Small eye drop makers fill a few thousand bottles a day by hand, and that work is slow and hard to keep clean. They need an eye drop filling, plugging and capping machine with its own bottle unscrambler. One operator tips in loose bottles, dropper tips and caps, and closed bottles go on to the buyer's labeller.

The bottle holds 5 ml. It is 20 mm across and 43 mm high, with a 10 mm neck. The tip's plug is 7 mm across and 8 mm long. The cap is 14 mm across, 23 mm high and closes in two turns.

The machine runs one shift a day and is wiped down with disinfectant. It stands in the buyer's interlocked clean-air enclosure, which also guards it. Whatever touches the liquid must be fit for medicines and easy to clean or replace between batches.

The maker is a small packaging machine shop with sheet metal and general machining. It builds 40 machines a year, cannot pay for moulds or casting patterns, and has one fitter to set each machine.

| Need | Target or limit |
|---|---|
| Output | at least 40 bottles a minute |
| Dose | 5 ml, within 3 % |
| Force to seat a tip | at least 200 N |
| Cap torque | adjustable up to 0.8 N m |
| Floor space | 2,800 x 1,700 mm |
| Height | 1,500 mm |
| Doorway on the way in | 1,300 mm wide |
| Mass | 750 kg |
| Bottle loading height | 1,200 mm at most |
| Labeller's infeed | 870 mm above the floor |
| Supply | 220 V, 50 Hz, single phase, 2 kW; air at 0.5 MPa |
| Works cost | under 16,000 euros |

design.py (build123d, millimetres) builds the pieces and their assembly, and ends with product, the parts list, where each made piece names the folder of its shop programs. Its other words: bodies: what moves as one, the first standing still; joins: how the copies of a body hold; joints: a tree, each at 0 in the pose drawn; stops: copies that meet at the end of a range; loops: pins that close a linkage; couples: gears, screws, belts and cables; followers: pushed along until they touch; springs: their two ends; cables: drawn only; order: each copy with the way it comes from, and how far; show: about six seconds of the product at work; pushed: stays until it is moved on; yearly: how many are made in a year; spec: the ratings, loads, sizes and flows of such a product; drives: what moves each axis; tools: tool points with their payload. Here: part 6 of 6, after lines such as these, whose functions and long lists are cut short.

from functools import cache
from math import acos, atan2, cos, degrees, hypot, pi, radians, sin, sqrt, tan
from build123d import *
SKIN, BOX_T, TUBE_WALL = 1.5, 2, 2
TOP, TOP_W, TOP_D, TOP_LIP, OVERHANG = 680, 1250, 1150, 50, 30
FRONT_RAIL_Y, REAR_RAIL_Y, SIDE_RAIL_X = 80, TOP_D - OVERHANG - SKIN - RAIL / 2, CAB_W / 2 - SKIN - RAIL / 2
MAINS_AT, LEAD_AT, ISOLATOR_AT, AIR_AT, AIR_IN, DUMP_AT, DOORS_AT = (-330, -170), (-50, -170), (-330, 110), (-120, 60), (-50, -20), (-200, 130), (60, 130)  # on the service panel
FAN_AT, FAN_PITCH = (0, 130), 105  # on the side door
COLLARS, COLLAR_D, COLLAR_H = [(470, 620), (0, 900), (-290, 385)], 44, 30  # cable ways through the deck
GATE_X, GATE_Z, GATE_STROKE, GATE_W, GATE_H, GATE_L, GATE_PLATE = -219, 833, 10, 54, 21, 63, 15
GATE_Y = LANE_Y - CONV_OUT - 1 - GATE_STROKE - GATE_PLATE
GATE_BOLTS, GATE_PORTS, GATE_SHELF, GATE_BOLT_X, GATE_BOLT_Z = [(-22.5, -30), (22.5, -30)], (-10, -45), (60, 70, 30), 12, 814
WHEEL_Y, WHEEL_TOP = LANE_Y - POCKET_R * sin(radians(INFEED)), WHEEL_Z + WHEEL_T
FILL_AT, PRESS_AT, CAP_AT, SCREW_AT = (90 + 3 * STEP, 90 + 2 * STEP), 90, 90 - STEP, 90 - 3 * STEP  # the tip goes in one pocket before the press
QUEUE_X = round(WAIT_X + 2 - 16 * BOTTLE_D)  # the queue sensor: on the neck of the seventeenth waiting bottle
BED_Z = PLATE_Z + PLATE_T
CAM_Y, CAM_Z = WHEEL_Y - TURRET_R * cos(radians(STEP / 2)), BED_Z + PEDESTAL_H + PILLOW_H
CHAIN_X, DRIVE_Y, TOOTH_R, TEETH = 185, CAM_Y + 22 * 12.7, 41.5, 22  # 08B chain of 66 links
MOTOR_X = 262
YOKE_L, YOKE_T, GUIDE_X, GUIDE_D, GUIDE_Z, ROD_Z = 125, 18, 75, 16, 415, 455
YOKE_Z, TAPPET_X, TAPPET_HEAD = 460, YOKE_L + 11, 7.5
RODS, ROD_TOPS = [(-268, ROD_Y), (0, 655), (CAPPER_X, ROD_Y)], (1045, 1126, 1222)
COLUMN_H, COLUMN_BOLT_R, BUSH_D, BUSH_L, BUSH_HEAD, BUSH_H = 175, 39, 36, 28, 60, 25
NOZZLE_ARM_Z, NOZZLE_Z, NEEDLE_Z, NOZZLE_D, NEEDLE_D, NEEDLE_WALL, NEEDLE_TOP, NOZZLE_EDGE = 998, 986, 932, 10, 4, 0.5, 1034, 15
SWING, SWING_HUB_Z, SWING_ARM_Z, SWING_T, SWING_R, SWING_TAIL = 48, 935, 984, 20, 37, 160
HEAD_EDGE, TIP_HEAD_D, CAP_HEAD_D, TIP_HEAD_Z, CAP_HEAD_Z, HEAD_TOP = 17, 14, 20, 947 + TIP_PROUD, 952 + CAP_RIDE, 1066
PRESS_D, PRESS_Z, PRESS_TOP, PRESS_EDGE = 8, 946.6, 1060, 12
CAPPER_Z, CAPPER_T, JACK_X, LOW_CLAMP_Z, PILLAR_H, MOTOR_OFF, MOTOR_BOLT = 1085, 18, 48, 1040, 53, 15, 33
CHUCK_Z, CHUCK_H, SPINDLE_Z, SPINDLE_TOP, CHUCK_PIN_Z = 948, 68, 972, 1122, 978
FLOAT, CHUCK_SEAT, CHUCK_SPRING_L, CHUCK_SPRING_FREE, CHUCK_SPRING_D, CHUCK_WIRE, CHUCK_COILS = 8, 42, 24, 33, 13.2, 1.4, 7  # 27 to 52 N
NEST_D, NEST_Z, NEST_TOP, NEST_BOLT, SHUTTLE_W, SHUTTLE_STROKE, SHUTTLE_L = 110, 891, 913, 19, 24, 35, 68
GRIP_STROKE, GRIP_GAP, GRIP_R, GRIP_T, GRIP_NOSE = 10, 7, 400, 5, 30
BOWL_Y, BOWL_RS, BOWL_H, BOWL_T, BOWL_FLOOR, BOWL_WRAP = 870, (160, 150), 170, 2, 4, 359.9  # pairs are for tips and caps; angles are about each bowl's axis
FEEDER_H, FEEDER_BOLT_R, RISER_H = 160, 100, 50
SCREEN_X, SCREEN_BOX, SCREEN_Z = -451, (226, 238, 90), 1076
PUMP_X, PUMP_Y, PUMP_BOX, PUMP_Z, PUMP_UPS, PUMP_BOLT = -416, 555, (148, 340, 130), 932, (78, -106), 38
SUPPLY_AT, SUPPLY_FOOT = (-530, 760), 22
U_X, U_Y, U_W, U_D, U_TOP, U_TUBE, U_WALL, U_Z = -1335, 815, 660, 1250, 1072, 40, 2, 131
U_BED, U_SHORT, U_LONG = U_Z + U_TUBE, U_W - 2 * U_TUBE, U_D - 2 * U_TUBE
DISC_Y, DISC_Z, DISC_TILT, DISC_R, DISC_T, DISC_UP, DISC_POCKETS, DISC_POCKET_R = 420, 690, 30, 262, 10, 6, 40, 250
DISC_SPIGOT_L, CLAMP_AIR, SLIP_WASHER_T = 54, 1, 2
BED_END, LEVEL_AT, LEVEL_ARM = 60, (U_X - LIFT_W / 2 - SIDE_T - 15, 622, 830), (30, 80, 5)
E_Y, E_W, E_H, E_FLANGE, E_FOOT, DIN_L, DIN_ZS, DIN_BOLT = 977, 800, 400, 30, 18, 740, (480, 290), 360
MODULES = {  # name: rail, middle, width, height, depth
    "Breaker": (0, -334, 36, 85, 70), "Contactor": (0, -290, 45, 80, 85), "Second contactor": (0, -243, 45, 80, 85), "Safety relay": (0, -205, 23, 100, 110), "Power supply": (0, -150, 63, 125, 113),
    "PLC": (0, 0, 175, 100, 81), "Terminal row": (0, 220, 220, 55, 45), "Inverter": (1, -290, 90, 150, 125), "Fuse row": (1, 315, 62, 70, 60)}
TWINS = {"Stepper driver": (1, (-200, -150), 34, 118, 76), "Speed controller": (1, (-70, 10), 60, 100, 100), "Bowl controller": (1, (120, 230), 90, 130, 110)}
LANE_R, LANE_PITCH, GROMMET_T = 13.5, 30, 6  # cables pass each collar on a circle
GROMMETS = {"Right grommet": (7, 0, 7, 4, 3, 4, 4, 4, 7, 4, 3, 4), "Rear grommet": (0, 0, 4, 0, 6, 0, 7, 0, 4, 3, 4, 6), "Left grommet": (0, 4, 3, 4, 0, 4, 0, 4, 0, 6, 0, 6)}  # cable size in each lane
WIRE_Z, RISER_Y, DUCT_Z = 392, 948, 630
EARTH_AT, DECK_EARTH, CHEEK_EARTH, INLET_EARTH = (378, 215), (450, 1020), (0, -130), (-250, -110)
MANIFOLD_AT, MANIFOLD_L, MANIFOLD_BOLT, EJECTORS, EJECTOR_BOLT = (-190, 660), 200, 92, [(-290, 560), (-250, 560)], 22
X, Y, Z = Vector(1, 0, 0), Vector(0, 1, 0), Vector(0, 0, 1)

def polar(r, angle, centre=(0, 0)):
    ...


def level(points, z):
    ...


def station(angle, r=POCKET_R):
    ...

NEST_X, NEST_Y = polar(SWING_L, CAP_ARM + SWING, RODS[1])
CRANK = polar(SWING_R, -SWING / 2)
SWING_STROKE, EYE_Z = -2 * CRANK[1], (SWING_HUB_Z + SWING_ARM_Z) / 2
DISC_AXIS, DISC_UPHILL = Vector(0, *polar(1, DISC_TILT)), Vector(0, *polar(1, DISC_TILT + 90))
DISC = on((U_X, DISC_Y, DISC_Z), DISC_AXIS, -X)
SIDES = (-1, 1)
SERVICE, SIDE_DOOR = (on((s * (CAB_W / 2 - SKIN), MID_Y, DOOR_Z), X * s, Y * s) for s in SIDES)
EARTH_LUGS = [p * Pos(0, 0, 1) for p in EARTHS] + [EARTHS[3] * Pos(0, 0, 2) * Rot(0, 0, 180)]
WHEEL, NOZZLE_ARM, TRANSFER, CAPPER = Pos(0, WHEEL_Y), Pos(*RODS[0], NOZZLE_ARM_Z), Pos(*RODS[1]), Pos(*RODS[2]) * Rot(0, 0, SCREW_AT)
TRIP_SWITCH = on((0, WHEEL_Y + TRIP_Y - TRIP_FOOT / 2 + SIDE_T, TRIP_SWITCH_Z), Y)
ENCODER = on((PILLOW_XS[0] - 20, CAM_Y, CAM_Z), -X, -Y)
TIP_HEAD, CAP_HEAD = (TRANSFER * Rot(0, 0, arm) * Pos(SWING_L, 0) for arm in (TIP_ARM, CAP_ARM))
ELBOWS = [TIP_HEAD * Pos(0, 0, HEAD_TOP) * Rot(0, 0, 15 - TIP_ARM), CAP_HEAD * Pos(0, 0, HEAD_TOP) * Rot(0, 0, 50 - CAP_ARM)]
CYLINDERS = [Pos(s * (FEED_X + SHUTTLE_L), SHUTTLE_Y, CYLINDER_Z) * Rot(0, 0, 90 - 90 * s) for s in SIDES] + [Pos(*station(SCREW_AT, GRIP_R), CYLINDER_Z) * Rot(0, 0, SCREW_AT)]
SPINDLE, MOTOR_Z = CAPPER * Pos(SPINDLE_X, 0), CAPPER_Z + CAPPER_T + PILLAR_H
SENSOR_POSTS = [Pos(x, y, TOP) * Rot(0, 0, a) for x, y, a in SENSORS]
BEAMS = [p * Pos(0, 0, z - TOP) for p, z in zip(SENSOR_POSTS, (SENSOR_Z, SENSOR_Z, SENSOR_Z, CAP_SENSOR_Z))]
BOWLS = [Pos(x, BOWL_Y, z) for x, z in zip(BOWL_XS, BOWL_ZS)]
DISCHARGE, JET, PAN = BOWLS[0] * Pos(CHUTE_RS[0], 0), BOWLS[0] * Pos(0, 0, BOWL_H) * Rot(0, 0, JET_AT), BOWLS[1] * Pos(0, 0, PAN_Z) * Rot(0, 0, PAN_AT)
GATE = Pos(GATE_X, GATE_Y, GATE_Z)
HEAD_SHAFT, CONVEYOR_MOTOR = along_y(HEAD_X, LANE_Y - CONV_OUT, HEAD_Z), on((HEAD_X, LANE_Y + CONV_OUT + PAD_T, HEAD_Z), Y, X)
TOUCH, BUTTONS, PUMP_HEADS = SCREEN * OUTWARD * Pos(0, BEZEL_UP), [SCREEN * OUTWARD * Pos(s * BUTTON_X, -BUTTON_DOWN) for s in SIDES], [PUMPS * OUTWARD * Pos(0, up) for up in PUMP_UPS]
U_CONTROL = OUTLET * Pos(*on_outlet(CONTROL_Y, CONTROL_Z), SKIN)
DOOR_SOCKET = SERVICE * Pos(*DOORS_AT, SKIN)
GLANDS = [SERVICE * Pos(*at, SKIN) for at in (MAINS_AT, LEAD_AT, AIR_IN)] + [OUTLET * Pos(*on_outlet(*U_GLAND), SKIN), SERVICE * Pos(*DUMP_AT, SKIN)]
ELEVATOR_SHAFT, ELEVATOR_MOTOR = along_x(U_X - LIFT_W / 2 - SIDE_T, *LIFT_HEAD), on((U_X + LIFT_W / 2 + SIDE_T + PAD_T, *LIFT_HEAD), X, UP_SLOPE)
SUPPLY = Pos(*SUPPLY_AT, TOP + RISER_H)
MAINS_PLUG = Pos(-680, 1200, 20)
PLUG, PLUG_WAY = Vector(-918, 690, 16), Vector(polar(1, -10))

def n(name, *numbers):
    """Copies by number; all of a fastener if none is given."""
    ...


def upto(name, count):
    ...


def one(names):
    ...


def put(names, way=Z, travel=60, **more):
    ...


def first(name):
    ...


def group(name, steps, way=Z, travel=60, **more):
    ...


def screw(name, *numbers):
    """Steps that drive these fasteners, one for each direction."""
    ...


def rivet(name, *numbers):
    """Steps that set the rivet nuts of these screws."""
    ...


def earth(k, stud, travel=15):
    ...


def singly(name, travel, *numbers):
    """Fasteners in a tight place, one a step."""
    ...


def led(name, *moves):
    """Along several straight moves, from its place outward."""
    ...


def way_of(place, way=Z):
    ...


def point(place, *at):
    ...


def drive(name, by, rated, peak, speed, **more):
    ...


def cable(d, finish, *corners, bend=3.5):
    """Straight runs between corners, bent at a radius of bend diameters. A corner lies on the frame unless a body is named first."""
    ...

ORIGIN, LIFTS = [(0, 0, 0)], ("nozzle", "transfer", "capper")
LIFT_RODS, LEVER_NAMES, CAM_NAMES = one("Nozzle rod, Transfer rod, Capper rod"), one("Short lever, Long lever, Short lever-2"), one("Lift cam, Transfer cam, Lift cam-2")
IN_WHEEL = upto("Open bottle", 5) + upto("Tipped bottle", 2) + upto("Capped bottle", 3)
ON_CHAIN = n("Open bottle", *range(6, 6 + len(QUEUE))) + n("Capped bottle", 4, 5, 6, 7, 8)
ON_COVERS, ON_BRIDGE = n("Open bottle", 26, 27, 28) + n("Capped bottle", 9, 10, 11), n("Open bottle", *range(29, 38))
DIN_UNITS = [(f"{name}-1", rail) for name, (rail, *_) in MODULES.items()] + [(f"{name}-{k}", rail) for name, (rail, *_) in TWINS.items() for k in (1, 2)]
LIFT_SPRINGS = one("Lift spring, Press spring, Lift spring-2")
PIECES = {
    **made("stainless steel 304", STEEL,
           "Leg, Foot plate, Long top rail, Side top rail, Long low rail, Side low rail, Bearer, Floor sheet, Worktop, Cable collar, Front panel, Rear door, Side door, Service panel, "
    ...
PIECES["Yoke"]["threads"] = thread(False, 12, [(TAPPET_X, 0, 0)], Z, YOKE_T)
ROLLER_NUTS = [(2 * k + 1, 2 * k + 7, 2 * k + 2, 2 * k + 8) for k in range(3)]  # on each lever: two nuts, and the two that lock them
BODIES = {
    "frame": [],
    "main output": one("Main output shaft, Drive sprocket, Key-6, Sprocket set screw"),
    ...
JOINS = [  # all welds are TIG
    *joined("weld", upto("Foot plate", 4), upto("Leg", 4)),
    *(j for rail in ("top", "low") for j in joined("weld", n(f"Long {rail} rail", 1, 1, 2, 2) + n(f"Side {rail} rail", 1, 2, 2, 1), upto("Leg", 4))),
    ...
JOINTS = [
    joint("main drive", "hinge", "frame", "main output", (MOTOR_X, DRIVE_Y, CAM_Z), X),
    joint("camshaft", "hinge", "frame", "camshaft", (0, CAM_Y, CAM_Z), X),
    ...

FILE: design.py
FRAME_STEPS = (
    first("Long low rail") + put(n("Leg", 1, 2), -Y) + put("Long top rail") + put(upto("Side low rail", 2) + upto("Side top rail", 2) + upto("Bearer", 2), Y)
    + put("Long low rail-2", Y) + put(n("Leg", 3, 4), Y) + put("Long top rail-2", Z, 100) + put(upto("Foot plate", 4), -Z) + put("Floor sheet", -Z)
    + screw("Foot nut", 1, 2, 3, 4) + put(upto("Foot pad", 4) + upto("Foot stem", 4), -Z)
    + [step for name in ("Front panel", "Door", "Deck", "Drive plate", "Electrical plate", "Roof stay") for step in rivet(name)] + put("Screen grommet", -Z, 10) + put("Front panel", -Y) + screw("Front panel screw"))
DRIVE_STEPS = (
    first("Drive plate") + put(upto("Pivot stand", 3)) + screw("Pivot stand screw") + put("Indexer housing, Indexer cam, Indexer turret") + screw("Drive unit screw", 1, 2, 3, 4)
    + group("camshaft", first("Camshaft") + put("Key-4", Z, 10), X, 600) + put(n("Key", 1, 2), Z, 10) + put("Lift cam", -X, 190) + put("Transfer cam", X, 370)
    + put("Key-5", Z, 10) + put("Overload clutch", X, 320) + put("Pillow block, Pillow block inner ring", -X, 100) + put("Pillow block-2, Pillow block inner ring-2", X, 130)
    + put(upto("Pedestal", 2), Y, 160) + screw("Pillow block screw") + screw("Pillow block set screw") + screw("Sprocket set screw", 2) + put("Key-3", Z, 10) + put("Lift cam-2", X) + screw("Cam set screw")
    + [step for k in range(3) for step in group(f"{LIFTS[k]} lever", first(LEVER_NAMES[k]) + put(n("Lever bush", k + 1), X, 20) + put(n("Track roller", k + 1) + n("Tappet roller", k + 1), X, 30)
                                            + screw("Roller nut", *ROLLER_NUTS[k][:2]) + screw("Roller nut", *ROLLER_NUTS[k][2:]))]
    + put(upto("Pivot screw", 3), X, 46)
    + group("gearmotor", first("Main gearmotor, Main output shaft") + put("Key-6", Z, 10) + put("Drive sprocket", -X, 40) + screw("Sprocket set screw", 1)) + singly("Drive unit screw", 27, 5, 6, 7, 8)
    + [{"put": one("Roller chain"), "in_place": "wound"}]  # laid round its sprockets and closed with a connecting link
    + group("encoder", first("Encoder plate") + put("Camshaft encoder, Camshaft encoder hub", -X, 10) + screw("Encoder screw"), -X, 50) + screw("Encoder plate screw")
    + put("Safety coupling") + group("trip switch", first("Trip bracket") + screw("Trip switch nut", 1) + put("Trip switch", Y, 30) + screw("Trip switch nut", 2), Y, 30) + screw("Trip bracket screw")
    + put("Valve manifold, Vacuum ejector, Vacuum ejector-2") + screw("Valve screw"))
LIFT_STEPS = [step for k in (1, 2, 3) for step in (
    group(f"column {k}", first(f"Lift column-{k}") + put(f"Rod bush-{k}", Z, 35) + put(f"Rod bush-{k + 3}", -Z, 35) + screw("Bush screw", k)) + screw("Column screw", *range(4 * k - 3, 4 * k + 1))
    + group(f"yoke {k}", first(f"Yoke-{k}") + put(f"Yoke bush-{k}", Z, 25) + screw("Tappet", k) + screw("Tappet nut", k), Y, 60)
    + put(f"Guide pin-{k}", -Z, 215) + screw("Guide pin screw", k) + put([LIFT_SPRINGS[k - 1]], Y, 60) + put([LIFT_RODS[k - 1]], Z, 440) + screw("Yoke screw", k))]
WHEEL_SHAFT_STEPS = (
    first("Wheel shaft") + put("Wheel bearing outer ring-2, Wheel bearing inner ring-2", Z, 60) + put("Wheel column", -Z, 400) + put("Wheel bearing outer ring, Wheel bearing inner ring", -Z, 240)
    + put("Shim ring", -Z, 270) + put("Shaft collar", -Z, 270) + put("Shim ring-2") + put("Key-7", Y, 10) + put("Wheel hub") + screw("Hub set screw") + screw("Wheel dowel"))
CONVEYOR_STEPS = (
    first("Front side") + rivet("End cover", 1, 2, 3, 4) + rivet("Bracket", *range(1, 9)) + rivet("Gate bracket") + put("Bearing boss", Y, 20) + put("Head bearing outer ring, Head bearing inner ring", -Y, 20) + put("Head shaft", Y, 30) + put("Small key", Z, 10) + put("Head sprocket", Y, 160)
    + put(["Tail axle-1", "Wear strip-1"] + upto("Low tie", 5), Y, 20) + put("Take-up lock washer", -Y, 10) + screw("Tail screw", 1) + screw("Low tie screw", 1, 2, 3, 4, 5) + put("Tail wheel", Y, 90)
    + put(upto("Top tie", 6), Y, 20) + screw("Top tie screw", *range(1, 7)) + put("Wear strip-2", Y, 20)
    + group("rear side", first("Rear side") + put("Motor pad", Y, 10) + rivet("End cover", 5, 6, 7, 8) + rivet("Bracket", *range(9, 17)), Y, 110)
    + put("Take-up lock washer-2", Y, 10) + screw("Tail screw", 2) + screw("Low tie screw", *range(6, 11)) + screw("Top tie screw", *range(7, 13))
    + [{"put": one("Slat chain"), "in_place": "wound"}]  # drawn in open and closed with a hinge pin
    + put(upto("Conveyor stand", 3), -Z, 30) + screw("Stand side screw") + group("infeed cover", first("End cover") + rivet("Bridge") + put("Dead plate", Z, 10) + screw("Dead plate screw", 1, 2) + screw("Dead plate nut", 1, 2), -X, 80)
    + group("outfeed cover", first("End cover-2") + put("Dead plate-2", Z, 10) + screw("Dead plate screw", 3, 4) + screw("Dead plate nut", 3, 4), X, 80) + screw("End cover screw")
    + put(upto("Rail bracket", 4), -Y, 20) + put(n("Rail bracket", 5, 6, 7, 8), Y, 20) + screw("Bracket screw")
    + [step for k, (name, copy) in enumerate((name, copy) for name in ("Front rail", "Rear rail") for copy in (1, 2)) for step in group(
        f"rail {k + 1}", first(f"{name}-{copy}") + put(f"{name} strip-{copy}", X, 650) + put(f"Rail nut-{2 * k + 2}", -X, 630) + put(f"Rail nut-{2 * k + 1}", -X, 630), Z, 30)]
    + screw("Rail screw") + put("Small key-2", Z, 10) + put("Worm gearmotor, Hollow output shaft", Y, 100) + screw("Gearmotor screw", 1, 2, 3) + screw("Hollow shaft set screw", 1)
    + group("gate", first("Gate bracket") + put("Gate cylinder, Gate piston rod") + screw("Gate screw", 1, 2) + screw("Gate nut") + put("Gate spacer") + put("Gate blade") + screw("Gate screw", 3, 4), -Y, 60)
    + singly("Gate bracket screw", 18))
FEEDER_STEPS = (
    put(upto("Feeder riser", 3)) + put(upto("Feeder base", 1) + upto("Feeder top", 1)) + put("Feeder base-2, Feeder top-2") + singly("Tip feeder screw", 120) + singly("Cap feeder screw", 170)
    + group("tip bowl", first("Tip bowl wall") + put("Tip bowl floor", -Z, 20) + put("Tip track", Z, 180) + put("Selector stay", Z, 60) + put("Tip gauge", Z, 40) + put("Tip selector", Z, 30)
            + put(upto("Discharge stay", 2), Z, 60) + put(upto("Discharge rail", 2), Z, 30) + put("Air jet", Z, 15))
    + group("cap bowl", first("Cap bowl wall") + put("Cap bowl floor", -Z, 20) + put("Cap track", Z, 180) + put("Return pan floor", way_of(PAN, X), 30) + put("Return pan wall", way_of(PAN, X), 30)
            + put("Outer track floor", Z, 70) + put("Cap keeper", Z, 50) + put("Cross over", X, 100) + put("Outer track wall", Z, 70))
    + screw("Bowl floor screw, thread lock") + put(upto("Cone spacer", 2)) + put(upto("Bowl cone", 2), Z, 180) + put(upto("Bowl lock washer", 2)) + screw("Bowl screw")
    + put(upto("Nest", 2)) + screw("Nest screw")
    + put("Shuttle cylinder, Shuttle piston rod") + put("Shuttle cylinder-2, Shuttle piston rod-2") + put("Grip cylinder, Grip piston rod") + screw("Cylinder screw") + screw("Grip cylinder screw")
    + put("Tip shuttle, Cap shuttle") + screw("Tip shuttle screw") + screw("Cap shuttle screw") + group("grip", first("Grip yoke") + put("Grip pad", Z, 10), Z, 340) + screw("Grip screw")
    + put(upto("Grip guide", 2), Z, 20) + put("Hold down", Z, 30) + screw("Grip guide screw")
    + group("tip chute", first("Tip chute floor") + put("Tip chute cheek", X, 10) + put("Tip chute rail", -X, 10) + put("Tip chute cover", Z, 10) + put(upto("Tip chute hoop", 2), Z, 30))
    + group("cap chute", first("Cap chute floor") + put("Cap chute cheek", -X, 10) + put("Cap chute cover", X, 20) + put("Cap chute rail", X, 10)) + screw("Chute screw"))
HEAD_STEPS = (
    group("nozzle arm", first("Nozzle arm") + [step for k in (1, 2) for step in group(f"nozzle {k}", first(f"Nozzle body-{k}") + put(f"Needle-{k}", -Z, 55), Z, 90)] + screw("Nozzle set screw") + put(upto("Hose clip", 2), Z, 15), Z, 120)
    + screw("Arm clamp screw", 1) + group("collar", first("Swing collar") + put("Cylinder stud", Z, 20), Z, 220) + screw("Arm clamp screw", 2)
    + group("swing arm", first("Swing arm") + put("Swing hub", -Z, 30) + put("Cylinder stud-2", -Z, 20) + put("Tip head, Cap head", Z, 70) + screw("Tip head set screw") + screw("Cap head set screw")
            + put(upto("Elbow fitting", 2), Z, 10) + put("Swing cylinder, Swing piston rod", -Z, 20) + screw("Stud screw", 2), Z, 200) + screw("Stud screw", 1)
    + group("press", first("Press bracket") + put("Press pin", Z, 70) + screw("Press pin set screw"), Z, 180) + screw("Arm clamp screw", 3)
    + group("jack", first("Jack clamp") + screw("Jack stud") + screw("Jack nut", 1) + put("Jack nut-2", Z, 100) + put("Jack nut-3", Z, 80), Z, 200) + screw("Arm clamp screw", 4)
    + group("capper", first("Capper plate") + put("Spindle housing", -Z, 25) + put("Spindle bearing outer ring, Spindle bearing inner ring", -Z, 10)
            + put("Spindle bearing outer ring-2, Spindle bearing inner ring-2", Z, 10) + put("Spindle", -Z, 75) + put("Magnetic clutch", Z, 25) + put(upto("Motor pillar", 4)) + screw("Pillar screw")
            + put("Capper motor, Capper motor shaft") + screw("Capper motor screw") + put("Chuck spring", -Z, 45) + group("chuck", first("Chuck") + put("Chuck liner", -Z, 45) + put("Chuck insert", -Z, 20), -Z, 50) + screw("Chuck pin"), Z, 280)
    + put("Jack clamp-2", Z, 170) + screw("Arm clamp screw", 5) + screw("Jack nut", 4))
BOX_STEPS = (
    group("screen", first("Screen post") + put("Post flange", -Z) + put("Screen box") + put("Screen base", Y, 90) + put("Touch panel, Touch panel display", -Y) + screw("Screen screw")
          + put("Start button, Emergency stop button", -Y) + put(upto("Button nut", 2), Y, 50) + group("screen back", first("Screen back") + rivet("Back", 1, 2, 3, 4), Y, 30) + screw("Back screw", 1, 2, 3, 4))
    + group("pumps", first("Pump post") + put("Post flange-2", -Z) + put("Pump box") + put("Pump base", Y, 130) + rivet("Pump") + put("Pump, Pump rotor", -Y, 90) + put("Pump-2, Pump rotor-2", -Y, 90) + screw("Pump screw")
            + group("pump back", first("Pump back") + rivet("Back", 5, 6, 7, 8), Y, 30) + screw("Back screw", 5, 6, 7, 8)) + singly("Flange screw", 18, 1, 2, 3, 4, 5, 7, 8) + led("Flange screw-6", Z * 18, X * 70, Z * 600))
CONTROL_STEPS = (
    group("controls", first("Electrical plate") + rivet("DIN rail") + rivet("Drip roof") + put(upto("DIN rail", 2), Y, 20) + screw("DIN rail screw") + earth(1, ("Earth stud", 1)) + [step for name, _ in DIN_UNITS for step in put([name], Y, 20)]
          + put("Drip roof", Z, 30) + screw("Drip roof screw"), Y, 220)
    + [step for s, name in zip(SIDES, n("Electrical plate screw")) for step in led(name, Z * 30, Y * -40, X * 300 * s)] + put(upto("Roof stay", 2), Y, 40) + screw("Roof stay screw")
    + group("service panel", first("Service panel") + put("Isolator, Filter regulator, Gland, Gland-2, Gland-3, Gland-5, Door socket", -X) + put("Isolator nut", X, 50) + screw("Regulator screw") + screw("Gland nut", 1, 2, 3, 5, 6)
            + screw("Earth stud", 3) + [step for name in one("Earth lock washer-4, Earth lug-4, Earth lug-5") for step in put([name], X, 15)] + screw("Earth nut", 4), -X)
    + group("side door", first("Side door") + put("Fan", -X, 20) + screw("Fan screw"), X) + put("Rear door", Y) + screw("Door screw"))
UNSCRAMBLER_STEPS = (
    first("Long tube") + put(n("Corner post", 1, 4), -X) + put(upto("Short tube", 8), X) + put("Long tube-2", X) + put(n("Corner post", 2, 3), X) + put(upto("Post foot", 4), -Z)
    + put("Elevator bearing side, Elevator motor side, Drum cheek, Drum cheek-2") + put("Bearing boss-2", X, 20) + put("Motor pad-2", X, 10) + earth(2, ("Earth stud", 2)) + put("Elevator boot", Y, 120) + put("Belt bed", Y, 120)
    + put("Drum back", DISC_AXIS, 20) + put("Drum", DISC_AXIS, 20) + put("Level bracket", -X, 10)
    + put("Cross bar", Z, 30) + put(n("Long tube", 3, 4)) + put("Hopper back", Z, 700) + put("Hopper side", Z, 700) + put("Hopper side-2", Z, 700) + put("Hopper cheek", -Z, 30) + put("Hopper cheek-2", -Z, 30) + put(upto("Hopper baffle", 2), Z, 20)
    + put(n("Short ledge", 1, 3), -Y, 20) + put(n("Short ledge", 2, 4), Y, 20) + put(n("Long ledge", 1, 3), -X, 20) + put(n("Long ledge", 2, 4), X, 20)
    + put("Bridge bracket", X) + put("Bridge", Z, 20) + put("Bridge tab", -Z, 20)
    + screw("Foot nut", 5, 6, 7, 8) + put(n("Foot pad", 5, 6, 7, 8) + n("Foot stem", 5, 6, 7, 8), -Z) + put(upto("Tube plug", 4), Z, 20)
    + put("Disc gearmotor, Disc motor shaft", -DISC_AXIS, 45) + screw("Disc motor screw") + led("Disc hub", DISC_AXIS * 202, DISC_UPHILL * 640) + led("Disc hub set screw", DISC_UPHILL * 16, DISC_AXIS * 200, DISC_UPHILL * 400)
    + [step for name, lift in (("Sorting disc", 197), ("Slip washer", 187), ("Slip spring", 185), ("Disc clamp", 186), ("Hand screw", 167)) for step in led(name, DISC_AXIS * lift, DISC_UPHILL * 640)]
    + led("Stripper", X * 120, DISC_UPHILL * 60, Z * 250) + screw("Stripper screw") + put("Righting chute", Z, 45) + screw("Righting chute screw")
    + group("tail pulley", first("Elevator axle") + put("Tail pulley", X, 250), -Y, 270) + put("Take-up lock washer-3", -X, 10) + put("Take-up lock washer-4", X, 10) + screw("Take-up screw")
    + screw("Level sensor nut", 1) + put("Level sensor", Z, 40) + screw("Level sensor nut", 2) + put("Head pulley", Z, 150)
    + group("elevator shaft", first("Elevator shaft") + put("Small key-4", Z, 10), -X, 370) + put("Head bearing outer ring-2, Head bearing inner ring-2", -X, 20) + screw("Pulley set screw") + put("Small key-3", Z, 10)
    + put("Worm gearmotor-2, Hollow output shaft-2", X, 90) + screw("Gearmotor screw", 4, 5, 6) + screw("Hollow shaft set screw", 2)
    + [{"put": one("Cleated belt"), "in_place": "wound"}]  # drawn in open and spliced
    + group("outlet panel", first("Outlet panel") + put("Unscrambler control, Unscrambler readout", X) + screw("Control screw") + put("Gland-4", X, 20) + screw("Gland nut", 4), X, 260)
    + put("End panel", -Y, 20) + put("End panel-2", Y, 20) + put(upto("Side panel", 2), -X, 20) + put("Side panel-3", X, 20) + screw("End panel screw") + screw("Side panel screw"))
ORDER = (
    FRAME_STEPS + group("main drive", DRIVE_STEPS, Z, 560) + screw("Drive plate screw") + put("Deck") + screw("Deck screw")
    + group("worktop", first("Worktop") + put(upto("Cable collar", 3), Z, 20)) + screw("Worktop screw") + earth(3, ("Deck earth stud",), 150) + put(", ".join(GROMMETS), Z, 35) + put("Pump grommet", -Z, 15) + LIFT_STEPS
    + group("wheel shaft", WHEEL_SHAFT_STEPS, Z, 280) + singly("Wheel column screw", 27) + group("conveyor", CONVEYOR_STEPS, Z, 230) + singly("Stand screw", 120)
    + screw("Stand dowel") + put(upto("Guide standoff", 4) + one("Anvil post") + upto("Cylinder stand", 2) + one("Grip stand") + upto("Nest stand", 2) + upto("Chute post", 2)) + [
        step for k, p in enumerate(SENSOR_POSTS, 1) for step in group(f"sensor {k}", first(f"Sensor post-{k}" if k < 4 else "Cap sensor post") + put(f"Sensor-{k}", way_of(p, X), 30) + screw("Sensor nut", k))] + singly("Post screw", 120)
    + put("Slide plate", Z, 10) + put(upto("Guide spacer", 4), Z, 20) + put("Star wheel") + put("Hub cover") + screw("Wheel screw") + put("Outer guide", Z, 5) + put(upto("Thumb screw", 4), Z, 45)
    + put(IN_WHEEL) + put("Feeder riser-4") + put("Supply connector") + singly("Supply screw", 170) + FEEDER_STEPS + HEAD_STEPS + BOX_STEPS + CONTROL_STEPS + group("unscrambler", UNSCRAMBLER_STEPS, -X, 100) + screw("Bridge screw")
    + put("Tray") + put("Inline plug") + put("Mains plug") + put(ON_CHAIN[::2], Z, 15) + put(ON_CHAIN[1::2] + ON_COVERS + ON_BRIDGE, Z, 15))


def terminal(name, dx=0, copy=0):
    """From a unit's terminals into the duct between the rails."""
    rail, x, _, h, depth = {**MODULES, **TWINS}[name]
    x, y = (x[copy] if name in TWINS else x) + dx, E_Y + 0.5 * depth
    return [(x, y, DIN_ZS[rail] + (rail - 0.5) * h), (x, y, WIRE_Z)]


def feed(name, dx=0, copy=0, top=DUCT_Z - 60):
    """From a unit through the slot in the electrical plate, and up its inner side."""
    start = terminal(name, dx, copy)
    return [*start, (start[0][0], RISER_Y, WIRE_Z), (start[0][0], RISER_Y, top)]


def valve(k, port=0):
    x, y = MANIFOLD_AT[0] + 20 * k - 10, MANIFOLD_AT[1] + 18 * port
    return [(x, y, BED_Z + 48), (x, y, DUCT_Z - 90)]


def way_up(collar, lane, top=TOP + 90):
    """Round the lift rods under the deck, and up through a collar."""
    z, at = DUCT_Z - 7 * lane, polar(LANE_R, LANE_PITCH * lane, COLLARS[collar])
    return [*level([[(260, 770)], [], [(-360, 720), (-360, 430)]][collar], z), (*at, z), (*at, top)]


def port(place, way, length, *at, body="frame"):
    """The last straight run into a port that faces along way."""
    return [(body, *point(place, *(Vector(at) + way * length))), (body, *point(place, *at))]


def lug(k):
    return [point(EARTH_LUGS[k], 60, 0, 17), point(EARTH_LUGS[k], 22, 0, 2.5)]


def cylinder_lines(k, stroke, number, collar, lane, *via):
    """Two hoses and the reed switches' lead of a guided cylinder."""
    def run(s, *at):
        last = port(CYLINDERS[k], X, 45, *at)
        return [*((x, y + 9 * s, z) for x, y, z in via), *last]

    return [*(cable(4, AIR, *valve(number, s), *way_up(collar, lane + s), *run(s, stroke + 50, 9 * s, 12), bend=9) for s in SIDES),
            cable(3, LEAD, *feed("PLC", 20 + 6 * k), *way_up(collar, lane), *run(0, stroke + 38, 0, 21), bend=9)]


LEAD, AIR, SILICONE, EARTH = "black rubber", "#3f8fd8 plastic", "#e9a58c rubber", "#8fbf2a plastic"
SWING_BODY = TRANSFER * Pos(CRANK[0], SWING_TAIL, EYE_Z)
MOTOR_BOX = SPINDLE * Pos(MOTOR_OFF + 55, -16, MOTOR_Z + 48)
PUMP_PORTS = [[point(head, s * 57, -22, 28) for s in SIDES] for head in PUMP_HEADS]
JUMPERS = [("Breaker", 8, "Contactor", -12, 0), ("Breaker", 14, "Power supply", -20, 0), ("Safety relay", -5, "Contactor", 12, 0), ("Safety relay", -9, "Second contactor", 16, 0),
           ("Contactor", 0, "Second contactor", -12, 0), ("Second contactor", 0, "Terminal row", -100, 0), ("Second contactor", 8, "Fuse row", -24, 0), ("Fuse row", -12, "Terminal row", 60, 0),
           ("Power supply", 20, "Fuse row", 12, 0), ("Fuse row", 24, "Terminal row", 70, 0), ("Safety relay", 2, "Inverter", 40, 0), ("PLC", 72, "Terminal row", -48, 0),
           ("Terminal row", -84, "PLC", 80, 0), ("Terminal row", -76, "Safety relay", 5, 0), ("Terminal row", -68, "Inverter", 20, 0), ("PLC", -80, "Inverter", 32, 0),
           *(("Terminal row", -20 + 7 * (2 * j + k), name, -12, k) for j, name in enumerate(TWINS) for k in (0, 1)),
           *(("PLC", -74 + 5 * (2 * j + k), name, 12, k) for j, name in enumerate(TWINS) for k in (0, 1))]

# Supply rails
#   220 V 10 A, single phase with earth: mains plug, isolator, 30 mA breaker; two contactors in series then feed all drives through the terminal row.
#     Fuse row: 2 A each for the conveyor, the capper and the two bowls, 4 A for the unscrambler. The inverter guards its own motor.
#   24 V 10 A: power supply. Fuse row: 5 A for each stepper driver (through the contactors), 2 A for PLC, safety relay and touch panel, 1 A for sensors, switches and encoder, 2 A for valves and fan.
#   Air, 0.5 MPa: filter regulator with its dump valve, valve manifold.
#   Earth: the mains lead's earth core ends on the stud beside its gland, and 2.5 mm2 runs on to the terminal row and the studs on the electrical plate, the deck and the unscrambler's frame; each motor has an earth core.
# Loads                            driver or input                     cable
#   Main gearmotor, 3.5 A            inverter, 4.2 A, on a serial link   4 x 1.5, under the deck
#   Its brake, 0.2 A                 second contactor                    2 x 1.5, under the deck
#   Conveyor gearmotor, 0.8 A        speed controller 1                  5 x 0.75, right collar
#   Capper motor, 0.6 A              speed controller 2                  5 x 0.75, right collar, with a loop for the lift
#   Bowl drives, 0.7 A each          bowl controllers 1 and 2            3 x 0.75, rear and right collars
#   Pump steppers, 3 A, encoders     stepper drivers 1 and 2, 4.2 A      4 x 0.5 + 6 x 0.14 each, pump post
#   Disc and elevator motors, 0.8 A  unscrambler control, 2 A            5 x 0.75 each; its lead, 3 x 1 + 2 x 0.5, comes through the inline plug
#   Disc's run input                 PLC output                          two cores of that lead: the disc stops while the queue sensor stays covered or the filler stands
#   Level sensor                     elevator's run input                3 x 0.25: the elevator runs only while the heap in the drum is low
#   Four bottle sensors              PLC inputs                          3 x 0.25 each, left and right collars
#   Camshaft encoder                 PLC serial port                     6 x 0.14: valves and pumps are fired by cam angle, not by time
#   Trip switch                      PLC input                           3 x 0.25: stops the machine when the star wheel's coupling lets go
#   Reed, vacuum and cycle switches  PLC inputs                          4 x 0.14 each
#   Eight valves, 1 W each           PLC outputs                         10 x 0.25
#   Drivers and controllers          PLC outputs                         on the electrical plate: step and direction for each pump, a run signal for each speed or bowl controller
#   Touch panel, start button        24 V and serial port, PLC input     screen post
#   Emergency stop, two contacts     safety relay                        4 x 0.5, screen post: drops both contactors and the inverter's safe torque off input
#   Enclosure's door switches        safety relay                        4 x 0.5, socket on the service panel: in series with the emergency stop in both channels
#   Dump valve, 3 W                  safety relay                        2 x 0.5, service panel
#   Fan, 3 W                         24 V terminals                      2 x 0.25
# Without power the main motor's brake stops the camshaft within about 15 degrees, and holds it against the lift springs. The indexer locks the wheel in dwell.
CABLES = [
    cable(9, LEAD, point(MAINS_PLUG), (-680, 1090, 20), *port(GLANDS[0], Z, 155, 0, 0, -70), *port(SERVICE, -Z, 60, *ISOLATOR_AT, -43.5)),
    cable(6, LEAD, *feed("Breaker", -8, top=520), (-470, 915, 520), *port(SERVICE, -Z, 40, ISOLATOR_AT[0] - 6, ISOLATOR_AT[1] + 6, -43.5)),
    cable(4, EARTH, *terminal("Terminal row", 105), (EARTH_AT[0], E_Y + 22, WIRE_Z), *lug(0)),
    cable(4, EARTH, point(GLANDS[0], 0, 0, -12), point(GLANDS[0], 0, 0, -50), *lug(4)),
    cable(4, EARTH, *feed("Terminal row", 80, top=470), (-520, 900, 470), *lug(3)),
    cable(4, EARTH, *feed("Terminal row", 88, top=DUCT_Z - 20), (DECK_EARTH[0], DECK_EARTH[1] - 130, DUCT_Z), *lug(2)),
    cable(4, EARTH, *port(U_CONTROL, -Y, 40, -50, -40, -20)[::-1], *lug(1)),
    *(cable(3.5, LEAD, *terminal(a, da), *terminal(b, db, copy)[::-1]) for a, da, b, db, copy in JUMPERS),
    cable(7, LEAD, *feed("Inverter", -15, top=490), (MOTOR_X, 800, 490), (MOTOR_X, DRIVE_Y + 165, 490), (MOTOR_X, DRIVE_Y + 165, CAM_Z + 170)),
    cable(5, LEAD, *feed("Second contactor", -5, top=478), (MOTOR_X - 25, 800, 478), (MOTOR_X - 25, DRIVE_Y + 165, 478), (MOTOR_X - 25, DRIVE_Y + 165, CAM_Z + 170)),
    cable(7, LEAD, *feed("Speed controller"), *way_up(0, 0), (560, 480, 800), *port(CONVEYOR_MOTOR, Z, 40, -110, 40, 110)),
    cable(7, LEAD, *feed("Speed controller", 0, 1), *way_up(0, 8, TOP + 70), (400, 445, 830), (357, 425, 920), (291, 405, 975), ("capper slide", *point(MOTOR_BOX, -4, -58, -130)), *port(MOTOR_BOX, -Z, 50, 0, 0, 0, body="capper slide"), bend=14),
    cable(7, LEAD, *feed("Bowl controller"), *way_up(1, 6), *port(BOWLS[0], X, 70, 158, 0, 105 - FEEDER_H)),
    cable(7, LEAD, *feed("Bowl controller", 0, 1), *way_up(0, 2), (505, 780, 835), *port(BOWLS[1], X, 45, 158, 0, 105 - FEEDER_H), bend=9),
    cable(6, LEAD, *feed("Stepper driver"), (PUMP_X, PUMP_Y + 13, DUCT_Z - 40), (PUMP_X, PUMP_Y + 13, PUMP_Z + 8), (PUMP_X, PUMP_Y + 42, PUMP_Z + 70), *port(PUMP_HEADS[0], -Z, 30, 0, 0, -76)),
    cable(6, LEAD, *feed("Stepper driver", 0, 1), (PUMP_X, PUMP_Y - 8, DUCT_Z - 50), point(PUMP_HEADS[1], 0, -28.5, 8 - PUMP_BOX[2] / 2)),
    cable(5, LEAD, *feed("PLC", -40), (-480, 760, 530), (SCREEN_X, FRONT_RAIL_Y + 6, 530), (SCREEN_X, FRONT_RAIL_Y + 6, SCREEN_Z + 30), *port(TOUCH, -Z, 34, 0, 0, -34)),
    *(cable(4, LEAD, *feed(unit, dx), (-470 + 4 * s, 760, 540), (SCREEN_X + 5 * s, FRONT_RAIL_Y - 3, 540), (SCREEN_X + 5 * s, FRONT_RAIL_Y - 3, SCREEN_Z + 60), *port(button, -Z, 30, 0, 0, -45))
      for s, button, unit, dx in zip(SIDES, BUTTONS, ("PLC", "Safety relay"), (-33, 0))),
    cable(3, LEAD, *feed("Terminal row", 95, top=500), *port(SIDE_DOOR, X, 90, FAN_AT[0] + 60, FAN_AT[1], -12)),
    cable(3, LEAD, *feed("PLC", -27), (-380, 760, 520), (-380, 240, 520), *port(WHEEL, Z, 205, 0, -142, BED_Z + 140)),
    cable(4, LEAD, *feed("PLC", -47), (-392, 760, 510), (-392, CAM_Y, 510), *port(ENCODER, Y, 70, 0, 40, 20)),
    cable(4, LEAD, *feed("PLC", 8), (-60, 760, 535), (-60, 570, 535), *port(TRIP_SWITCH, Z, 45, 0, 0, 24)),
    cable(6, LEAD, *terminal("PLC", -20), (-20, 800, WIRE_Z), (-50, 740, 260), *port(Pos(*MANIFOLD_AT, BED_Z), X, 40, MANIFOLD_L / 2, 0, 10)),
    *(cable(4, LEAD, *feed("PLC", 44 + 6 * k), *way_up(collar, lane), *via, *port(BEAMS[k], X, 28, 24, 0, 0))
      for k, (collar, lane, via) in enumerate(((2, 7, []), (2, 5, [(QUEUE_X, 404, 790)]), (0, 7, [(450, 404, 790)]), (0, 6, [(245, 590, 790)])))),
    cable(5, LEAD, *feed("Safety relay", 9, top=560), (-440, 860, 560), *port(GLANDS[4], Z, 130, 0, 0, -80)[::-1], *port(SERVICE, -X, 45, AIR_AT[0] - 15, AIR_AT[1] + 50, SKIN + 24)),
    cable(4, LEAD, *feed("Safety relay", -4), (-474, 760, 525), *port(DOOR_SOCKET, -Z, 60, 0, 0, -16)),

    # Unscrambler
    cable(8, LEAD, *feed("Terminal row", -55, top=500), (-500, 800, 500), (-500, 625, 320), *port(GLANDS[1], Z, 150, 0, 0, -90)[::-1], PLUG + PLUG_WAY * 200, PLUG + PLUG_WAY * 135),
    cable(8, LEAD, PLUG, PLUG - PLUG_WAY * 30, *port(GLANDS[3], Z, 98, 0, 0, -45), *port(U_CONTROL, -Y, 80, 35, -40, -30)),
    cable(7, LEAD, *port(U_CONTROL, -Y, 50, -35, -40, -30)[::-1], (U_X + 260, 280, 580), *port(DISC, -X, 70, -44, 0, -165)),
    cable(7, LEAD, *port(U_CONTROL, -Y, 50, 0, -40, -18)[::-1], (U_X + 302, 640, 600), *port(ELEVATOR_MOTOR, Z, 60, -110, 40, 110)),
    cable(4, LEAD, *port(U_CONTROL, -Y, 60, 18, -40, -38)[::-1], *((U_X + s * 295, 690, U_BED + 60) for s in (1, -1)), (U_X - 295, 660, 910), *port(Pos(LEVEL_AT), Z, 50, 0, 0, 30)),

    # Air
    cable(8, AIR, *port(SERVICE, X, 40, AIR_AT[0] + 40, AIR_AT[1], SKIN + 22)[::-1], point(SERVICE, -30, 60, 85), *port(GLANDS[2], Z, 170, 0, 0, -85), *port(Pos(*MANIFOLD_AT, BED_Z), -X, 70, -MANIFOLD_L / 2, 0, 10), bend=3.2),
    *cylinder_lines(0, SHUTTLE_STROKE, -1, 2, 2, (-352, 420, 790), (-360, NEST_Y, 790)),
    *cylinder_lines(1, SHUTTLE_STROKE, 2, 0, 4, (380, NEST_Y, 800)),
    *cylinder_lines(2, GRIP_STROKE, 3, 0, 10, (490, 560, 820)),
    *(cable(4, AIR, *valve(1, s), *way_up(1, 9 + s), (45, 790 + 20 * s, 830), *port(SWING_BODY, X, 35, 22, 40 * s - 60, 0, body="swing cylinder"), bend=9) for s in SIDES),
    cable(3, LEAD, *feed("PLC", 14), *way_up(1, 9), (45, 790, 830), *port(SWING_BODY, X, 45, 9.5, -60, 0, body="swing cylinder"), bend=9),
    cable(4, AIR, *valve(4), *way_up(1, 2, 900), (-70, 1020, 990), *port(JET, X, 50, BOWL_RS[0] + 20, 0, 6, body="tip bowl"), bend=12),
    *(cable(6, AIR, valve(k - 3, -1)[0], *level([valve(k - 3, -1)[0][:2], (x, y + 10)], BED_Z + 90 - 12 * k), (x, y + 10, BED_Z + 20)) for k, (x, y) in enumerate(EJECTORS)),
    *(cable(3, LEAD, *feed("PLC", -12 + 6 * k), (x - 45, 720, 480), *port(Pos(x, y, BED_Z), Z, 130, -6, -12, 20)) for k, (x, y) in enumerate(EJECTORS)),
    *(cable(6, AIR, *port(Pos(*at, BED_Z), Z, 290, 0, 0, 38)[::-1], *way_up(1, (4, 11)[k], 960), via, *port(ELBOWS[k], X, 55, 12, 0, 10, body="swing arm"), bend=14)
      for k, (at, via) in enumerate(zip(EJECTORS, ((-15, 730, 1076), (110, 760, 1060))))),
    *(cable(6, AIR, *valve(0, s), *way_up(2, 10 + s, TOP + 58), (x, 362, TOP + 58), (x, 362, TOP + 11), (x, GATE_Y + y + 30, TOP + 11), *port(GATE, -Z, 70, GATE_W / 2 + 10, y, GATE_H / 2 - 22))
      for s, y in zip(SIDES, GATE_PORTS) for x in [GATE_X + 47 + 10 * s]),

    # Product: platinum cured silicone hose
    cable(6.4, SILICONE, PUMP_PORTS[0][1], (-190, 470, PUMP_PORTS[0][1][2]), *port(Pos(*station(FILL_AT[1])), Z, 55, 0, 0, NEEDLE_TOP, body="nozzle slide"), bend=16),
    cable(6.4, SILICONE, PUMP_PORTS[1][1], (-328, 455, PUMP_PORTS[1][1][2]), (-280, 432, 1075), *port(Pos(*station(FILL_AT[0])), Z, 55, 0, 0, NEEDLE_TOP, body="nozzle slide"), bend=16),
    *(cable(6.4, SILICONE, inlet, (-510, *inlet[1:]), (SUPPLY_AT[0] + 10 * s, 600, 880), *port(SUPPLY, -Y, 60, 10 * s, -45, SUPPLY_FOOT + 12.5), bend=10) for s, (inlet, _) in zip(SIDES, PUMP_PORTS)),
]


DOSE = 3.1  # turns of each pump for its half of the 5 ml


def running(angle):
    """Where the drives that run all the time stand after this many degrees of the camshaft."""
    return {"main drive": angle, "conveyor": angle / 3, "elevator": angle / 3, "sorting disc": angle / 6, "spindle": 8 * angle}


def cycle(k):
    """It is the cap that lifts the chuck."""
    def pumps(share):
        return {f"{name} pump": 360 * DOSE * (share + k) for name in ("upper", "lower")}

    phases = [(50, {"bottle grip": GRIP_GAP, "bottle gate": 0, "chuck float": 2, "tip bowl": 0.2, "cap bowl": -0.2}),
              (90, pumps(0.3)),
              (150, {**pumps(0.7), "swing stroke": SWING_STROKE, "tip shuttle": SHUTTLE_STROKE, "cap shuttle": SHUTTLE_STROKE, "tip bowl": -0.2, "cap bowl": 0.2}),
              (190, pumps(1)),
              (210, {"tip bowl": 0, "cap bowl": 0}),
              (235, {"bottle grip": 0, "bottle gate": GATE_STROKE, "chuck float": 0}),
              (360, {"swing stroke": 0, "tip shuttle": 0, "cap shuttle": 0})]
    starts = [0] + [end for end, _ in phases]
    return [{"move": {**running(360 * k + end), **moves}, "seconds": round((end - start) / 120, 2), "steady": True} for start, (end, moves) in zip(starts, phases)]


SHOW = cycle(0) + cycle(1)

product = {
    "name": "Eye drop filling and capping machine",
    "yearly": 40,
    "pieces": PIECES,
    "bodies": BODIES,
    "joins": JOINS,
    "joints": JOINTS,
    "loops": [{"between": ["swing piston", "swing arm"], "at": point(TRANSFER, *CRANK, EYE_Z), "axis": [0, 0, 1]}],
    "stops": [{"joint": "chuck float", "at": at, "between": ["Chuck pin-1", "Spindle-1"]} for at in (0, FLOAT)]
    + [{"joint": "swing stroke", "at": SWING_STROKE, "between": ["Swing piston rod-1", "Swing cylinder-1"]}],
    "couples": [{"follows": "camshaft", "drive": "main drive", "between": ["Overload clutch-1", "Drive sprocket-1"], "belt": "Roller chain-1"},
                {"follows": "conveyor tail", "drive": "conveyor", "between": ["Tail wheel-1", "Head sprocket-1"], "belt": "Slat chain-1"},
                {"follows": "elevator tail", "drive": "elevator", "between": ["Tail pulley-1", "Head pulley-1"], "belt": "Cleated belt-1"}],
    "followers": [*({"joint": f"{name} lever", "between": [f"Track roller-{k + 1}", CAM_NAMES[k]], "toward": -1} for k, name in enumerate(LIFTS)),
                  *({"joint": f"{name} lift", "between": [f"Tappet-{k}", f"Tappet roller-{k}"], "toward": -1} for k, name in enumerate(LIFTS, 1)),
                  {"joint": "index", "between": ["Indexer turret-1", "Indexer cam-1"], "pushed": True}],
    "springs": [*({"copy": LIFT_SPRINGS[k], "from": [f"{name} slide", [*RODS[k], YOKE_Z + YOKE_T]], "to": ["frame", [*RODS[k], TOP - BUSH_H]]} for k, name in enumerate(LIFTS)),
                {"copy": "Chuck spring-1", "from": ["chuck", point(SPINDLE, 0, 0, CHUCK_Z + CHUCK_SEAT)], "to": ["spindle", point(SPINDLE, 0, 0, CHUCK_Z + CHUCK_SEAT + CHUCK_SPRING_L)]},
                {"copy": "Slip spring-1", "from": ["sorting disc", point(DISC, 0, 0, DISC_UP + DISC_T + SLIP_WASHER_T)], "to": ["sorting disc", point(DISC, 0, 0, DISC_UP + DISC_SPIGOT_L)]}],
    "drives": [
        drive("main drive", "Main gearmotor, Main output shaft", 110, 200, 280, brake=True),
        drive("conveyor", "Worm gearmotor, Hollow output shaft", 25, 45, 97),
        drive("elevator", "Worm gearmotor-2, Hollow output shaft-2", 25, 45, 97),
        drive("sorting disc", "Disc gearmotor, Disc motor shaft", 20, 30, 45),
        drive("spindle", "Capper motor, Capper motor shaft", 1.2, 1.6, 2240),
        drive("upper pump", "Pump, Pump rotor", 1.2, 1.9, 3600),
        drive("lower pump", "Pump-2, Pump rotor-2", 1.2, 1.9, 3600),
        drive("swing stroke", "Swing cylinder, Swing piston rod", 85, 100, 300),
        drive("tip shuttle", "Shuttle cylinder, Shuttle piston rod", 75, 100, 300),
        drive("cap shuttle", "Shuttle cylinder-2, Shuttle piston rod-2", 75, 100, 300),
        drive("bottle grip", "Grip cylinder, Grip piston rod", 117, 157, 100),
        drive("bottle gate", "Gate cylinder, Gate piston rod", 150, 200, 100),
        drive("tip bowl", "Feeder base, Feeder top", 20, 40, 125),
        drive("cap bowl", "Feeder base-2, Feeder top-2", 20, 40, 125)],
    "tools": [{"on": "Tip head-1", "at": point(TIP_HEAD, 0, 0, TIP_HEAD_Z), "payload_kg": 0.002}, {"on": "Cap head-1", "at": point(CAP_HEAD, 0, 0, CAP_HEAD_Z), "payload_kg": 0.003},
              {"on": "Star wheel-1", "at": [*station(PRESS_AT), WHEEL_TOP], "payload_kg": 0.4}],
    "cables": CABLES,
    "order": ORDER,
    "show": SHOW,
    "spec": {"size": [2400, 1600, 1300], "grams": 600000,
             "volts": 220, "watts": 2000,
             "loads": [{"on": "Press pin-1", "newtons": 310, "way": [0, 0, 1], "at": [*station(PRESS_AT), PRESS_Z]},
                       *({"joint": name, "newton_metres": torque} for name, torque in (("camshaft", 100), ("index", 40), ("spindle", 0.8)))],
             "flows": [{"of": "water", "bar": 1, "in": [*station(a), NEEDLE_TOP - 2], "out": [*station(a), NEEDLE_Z + 2], "bore": 2.8} for a in FILL_AT]},
}
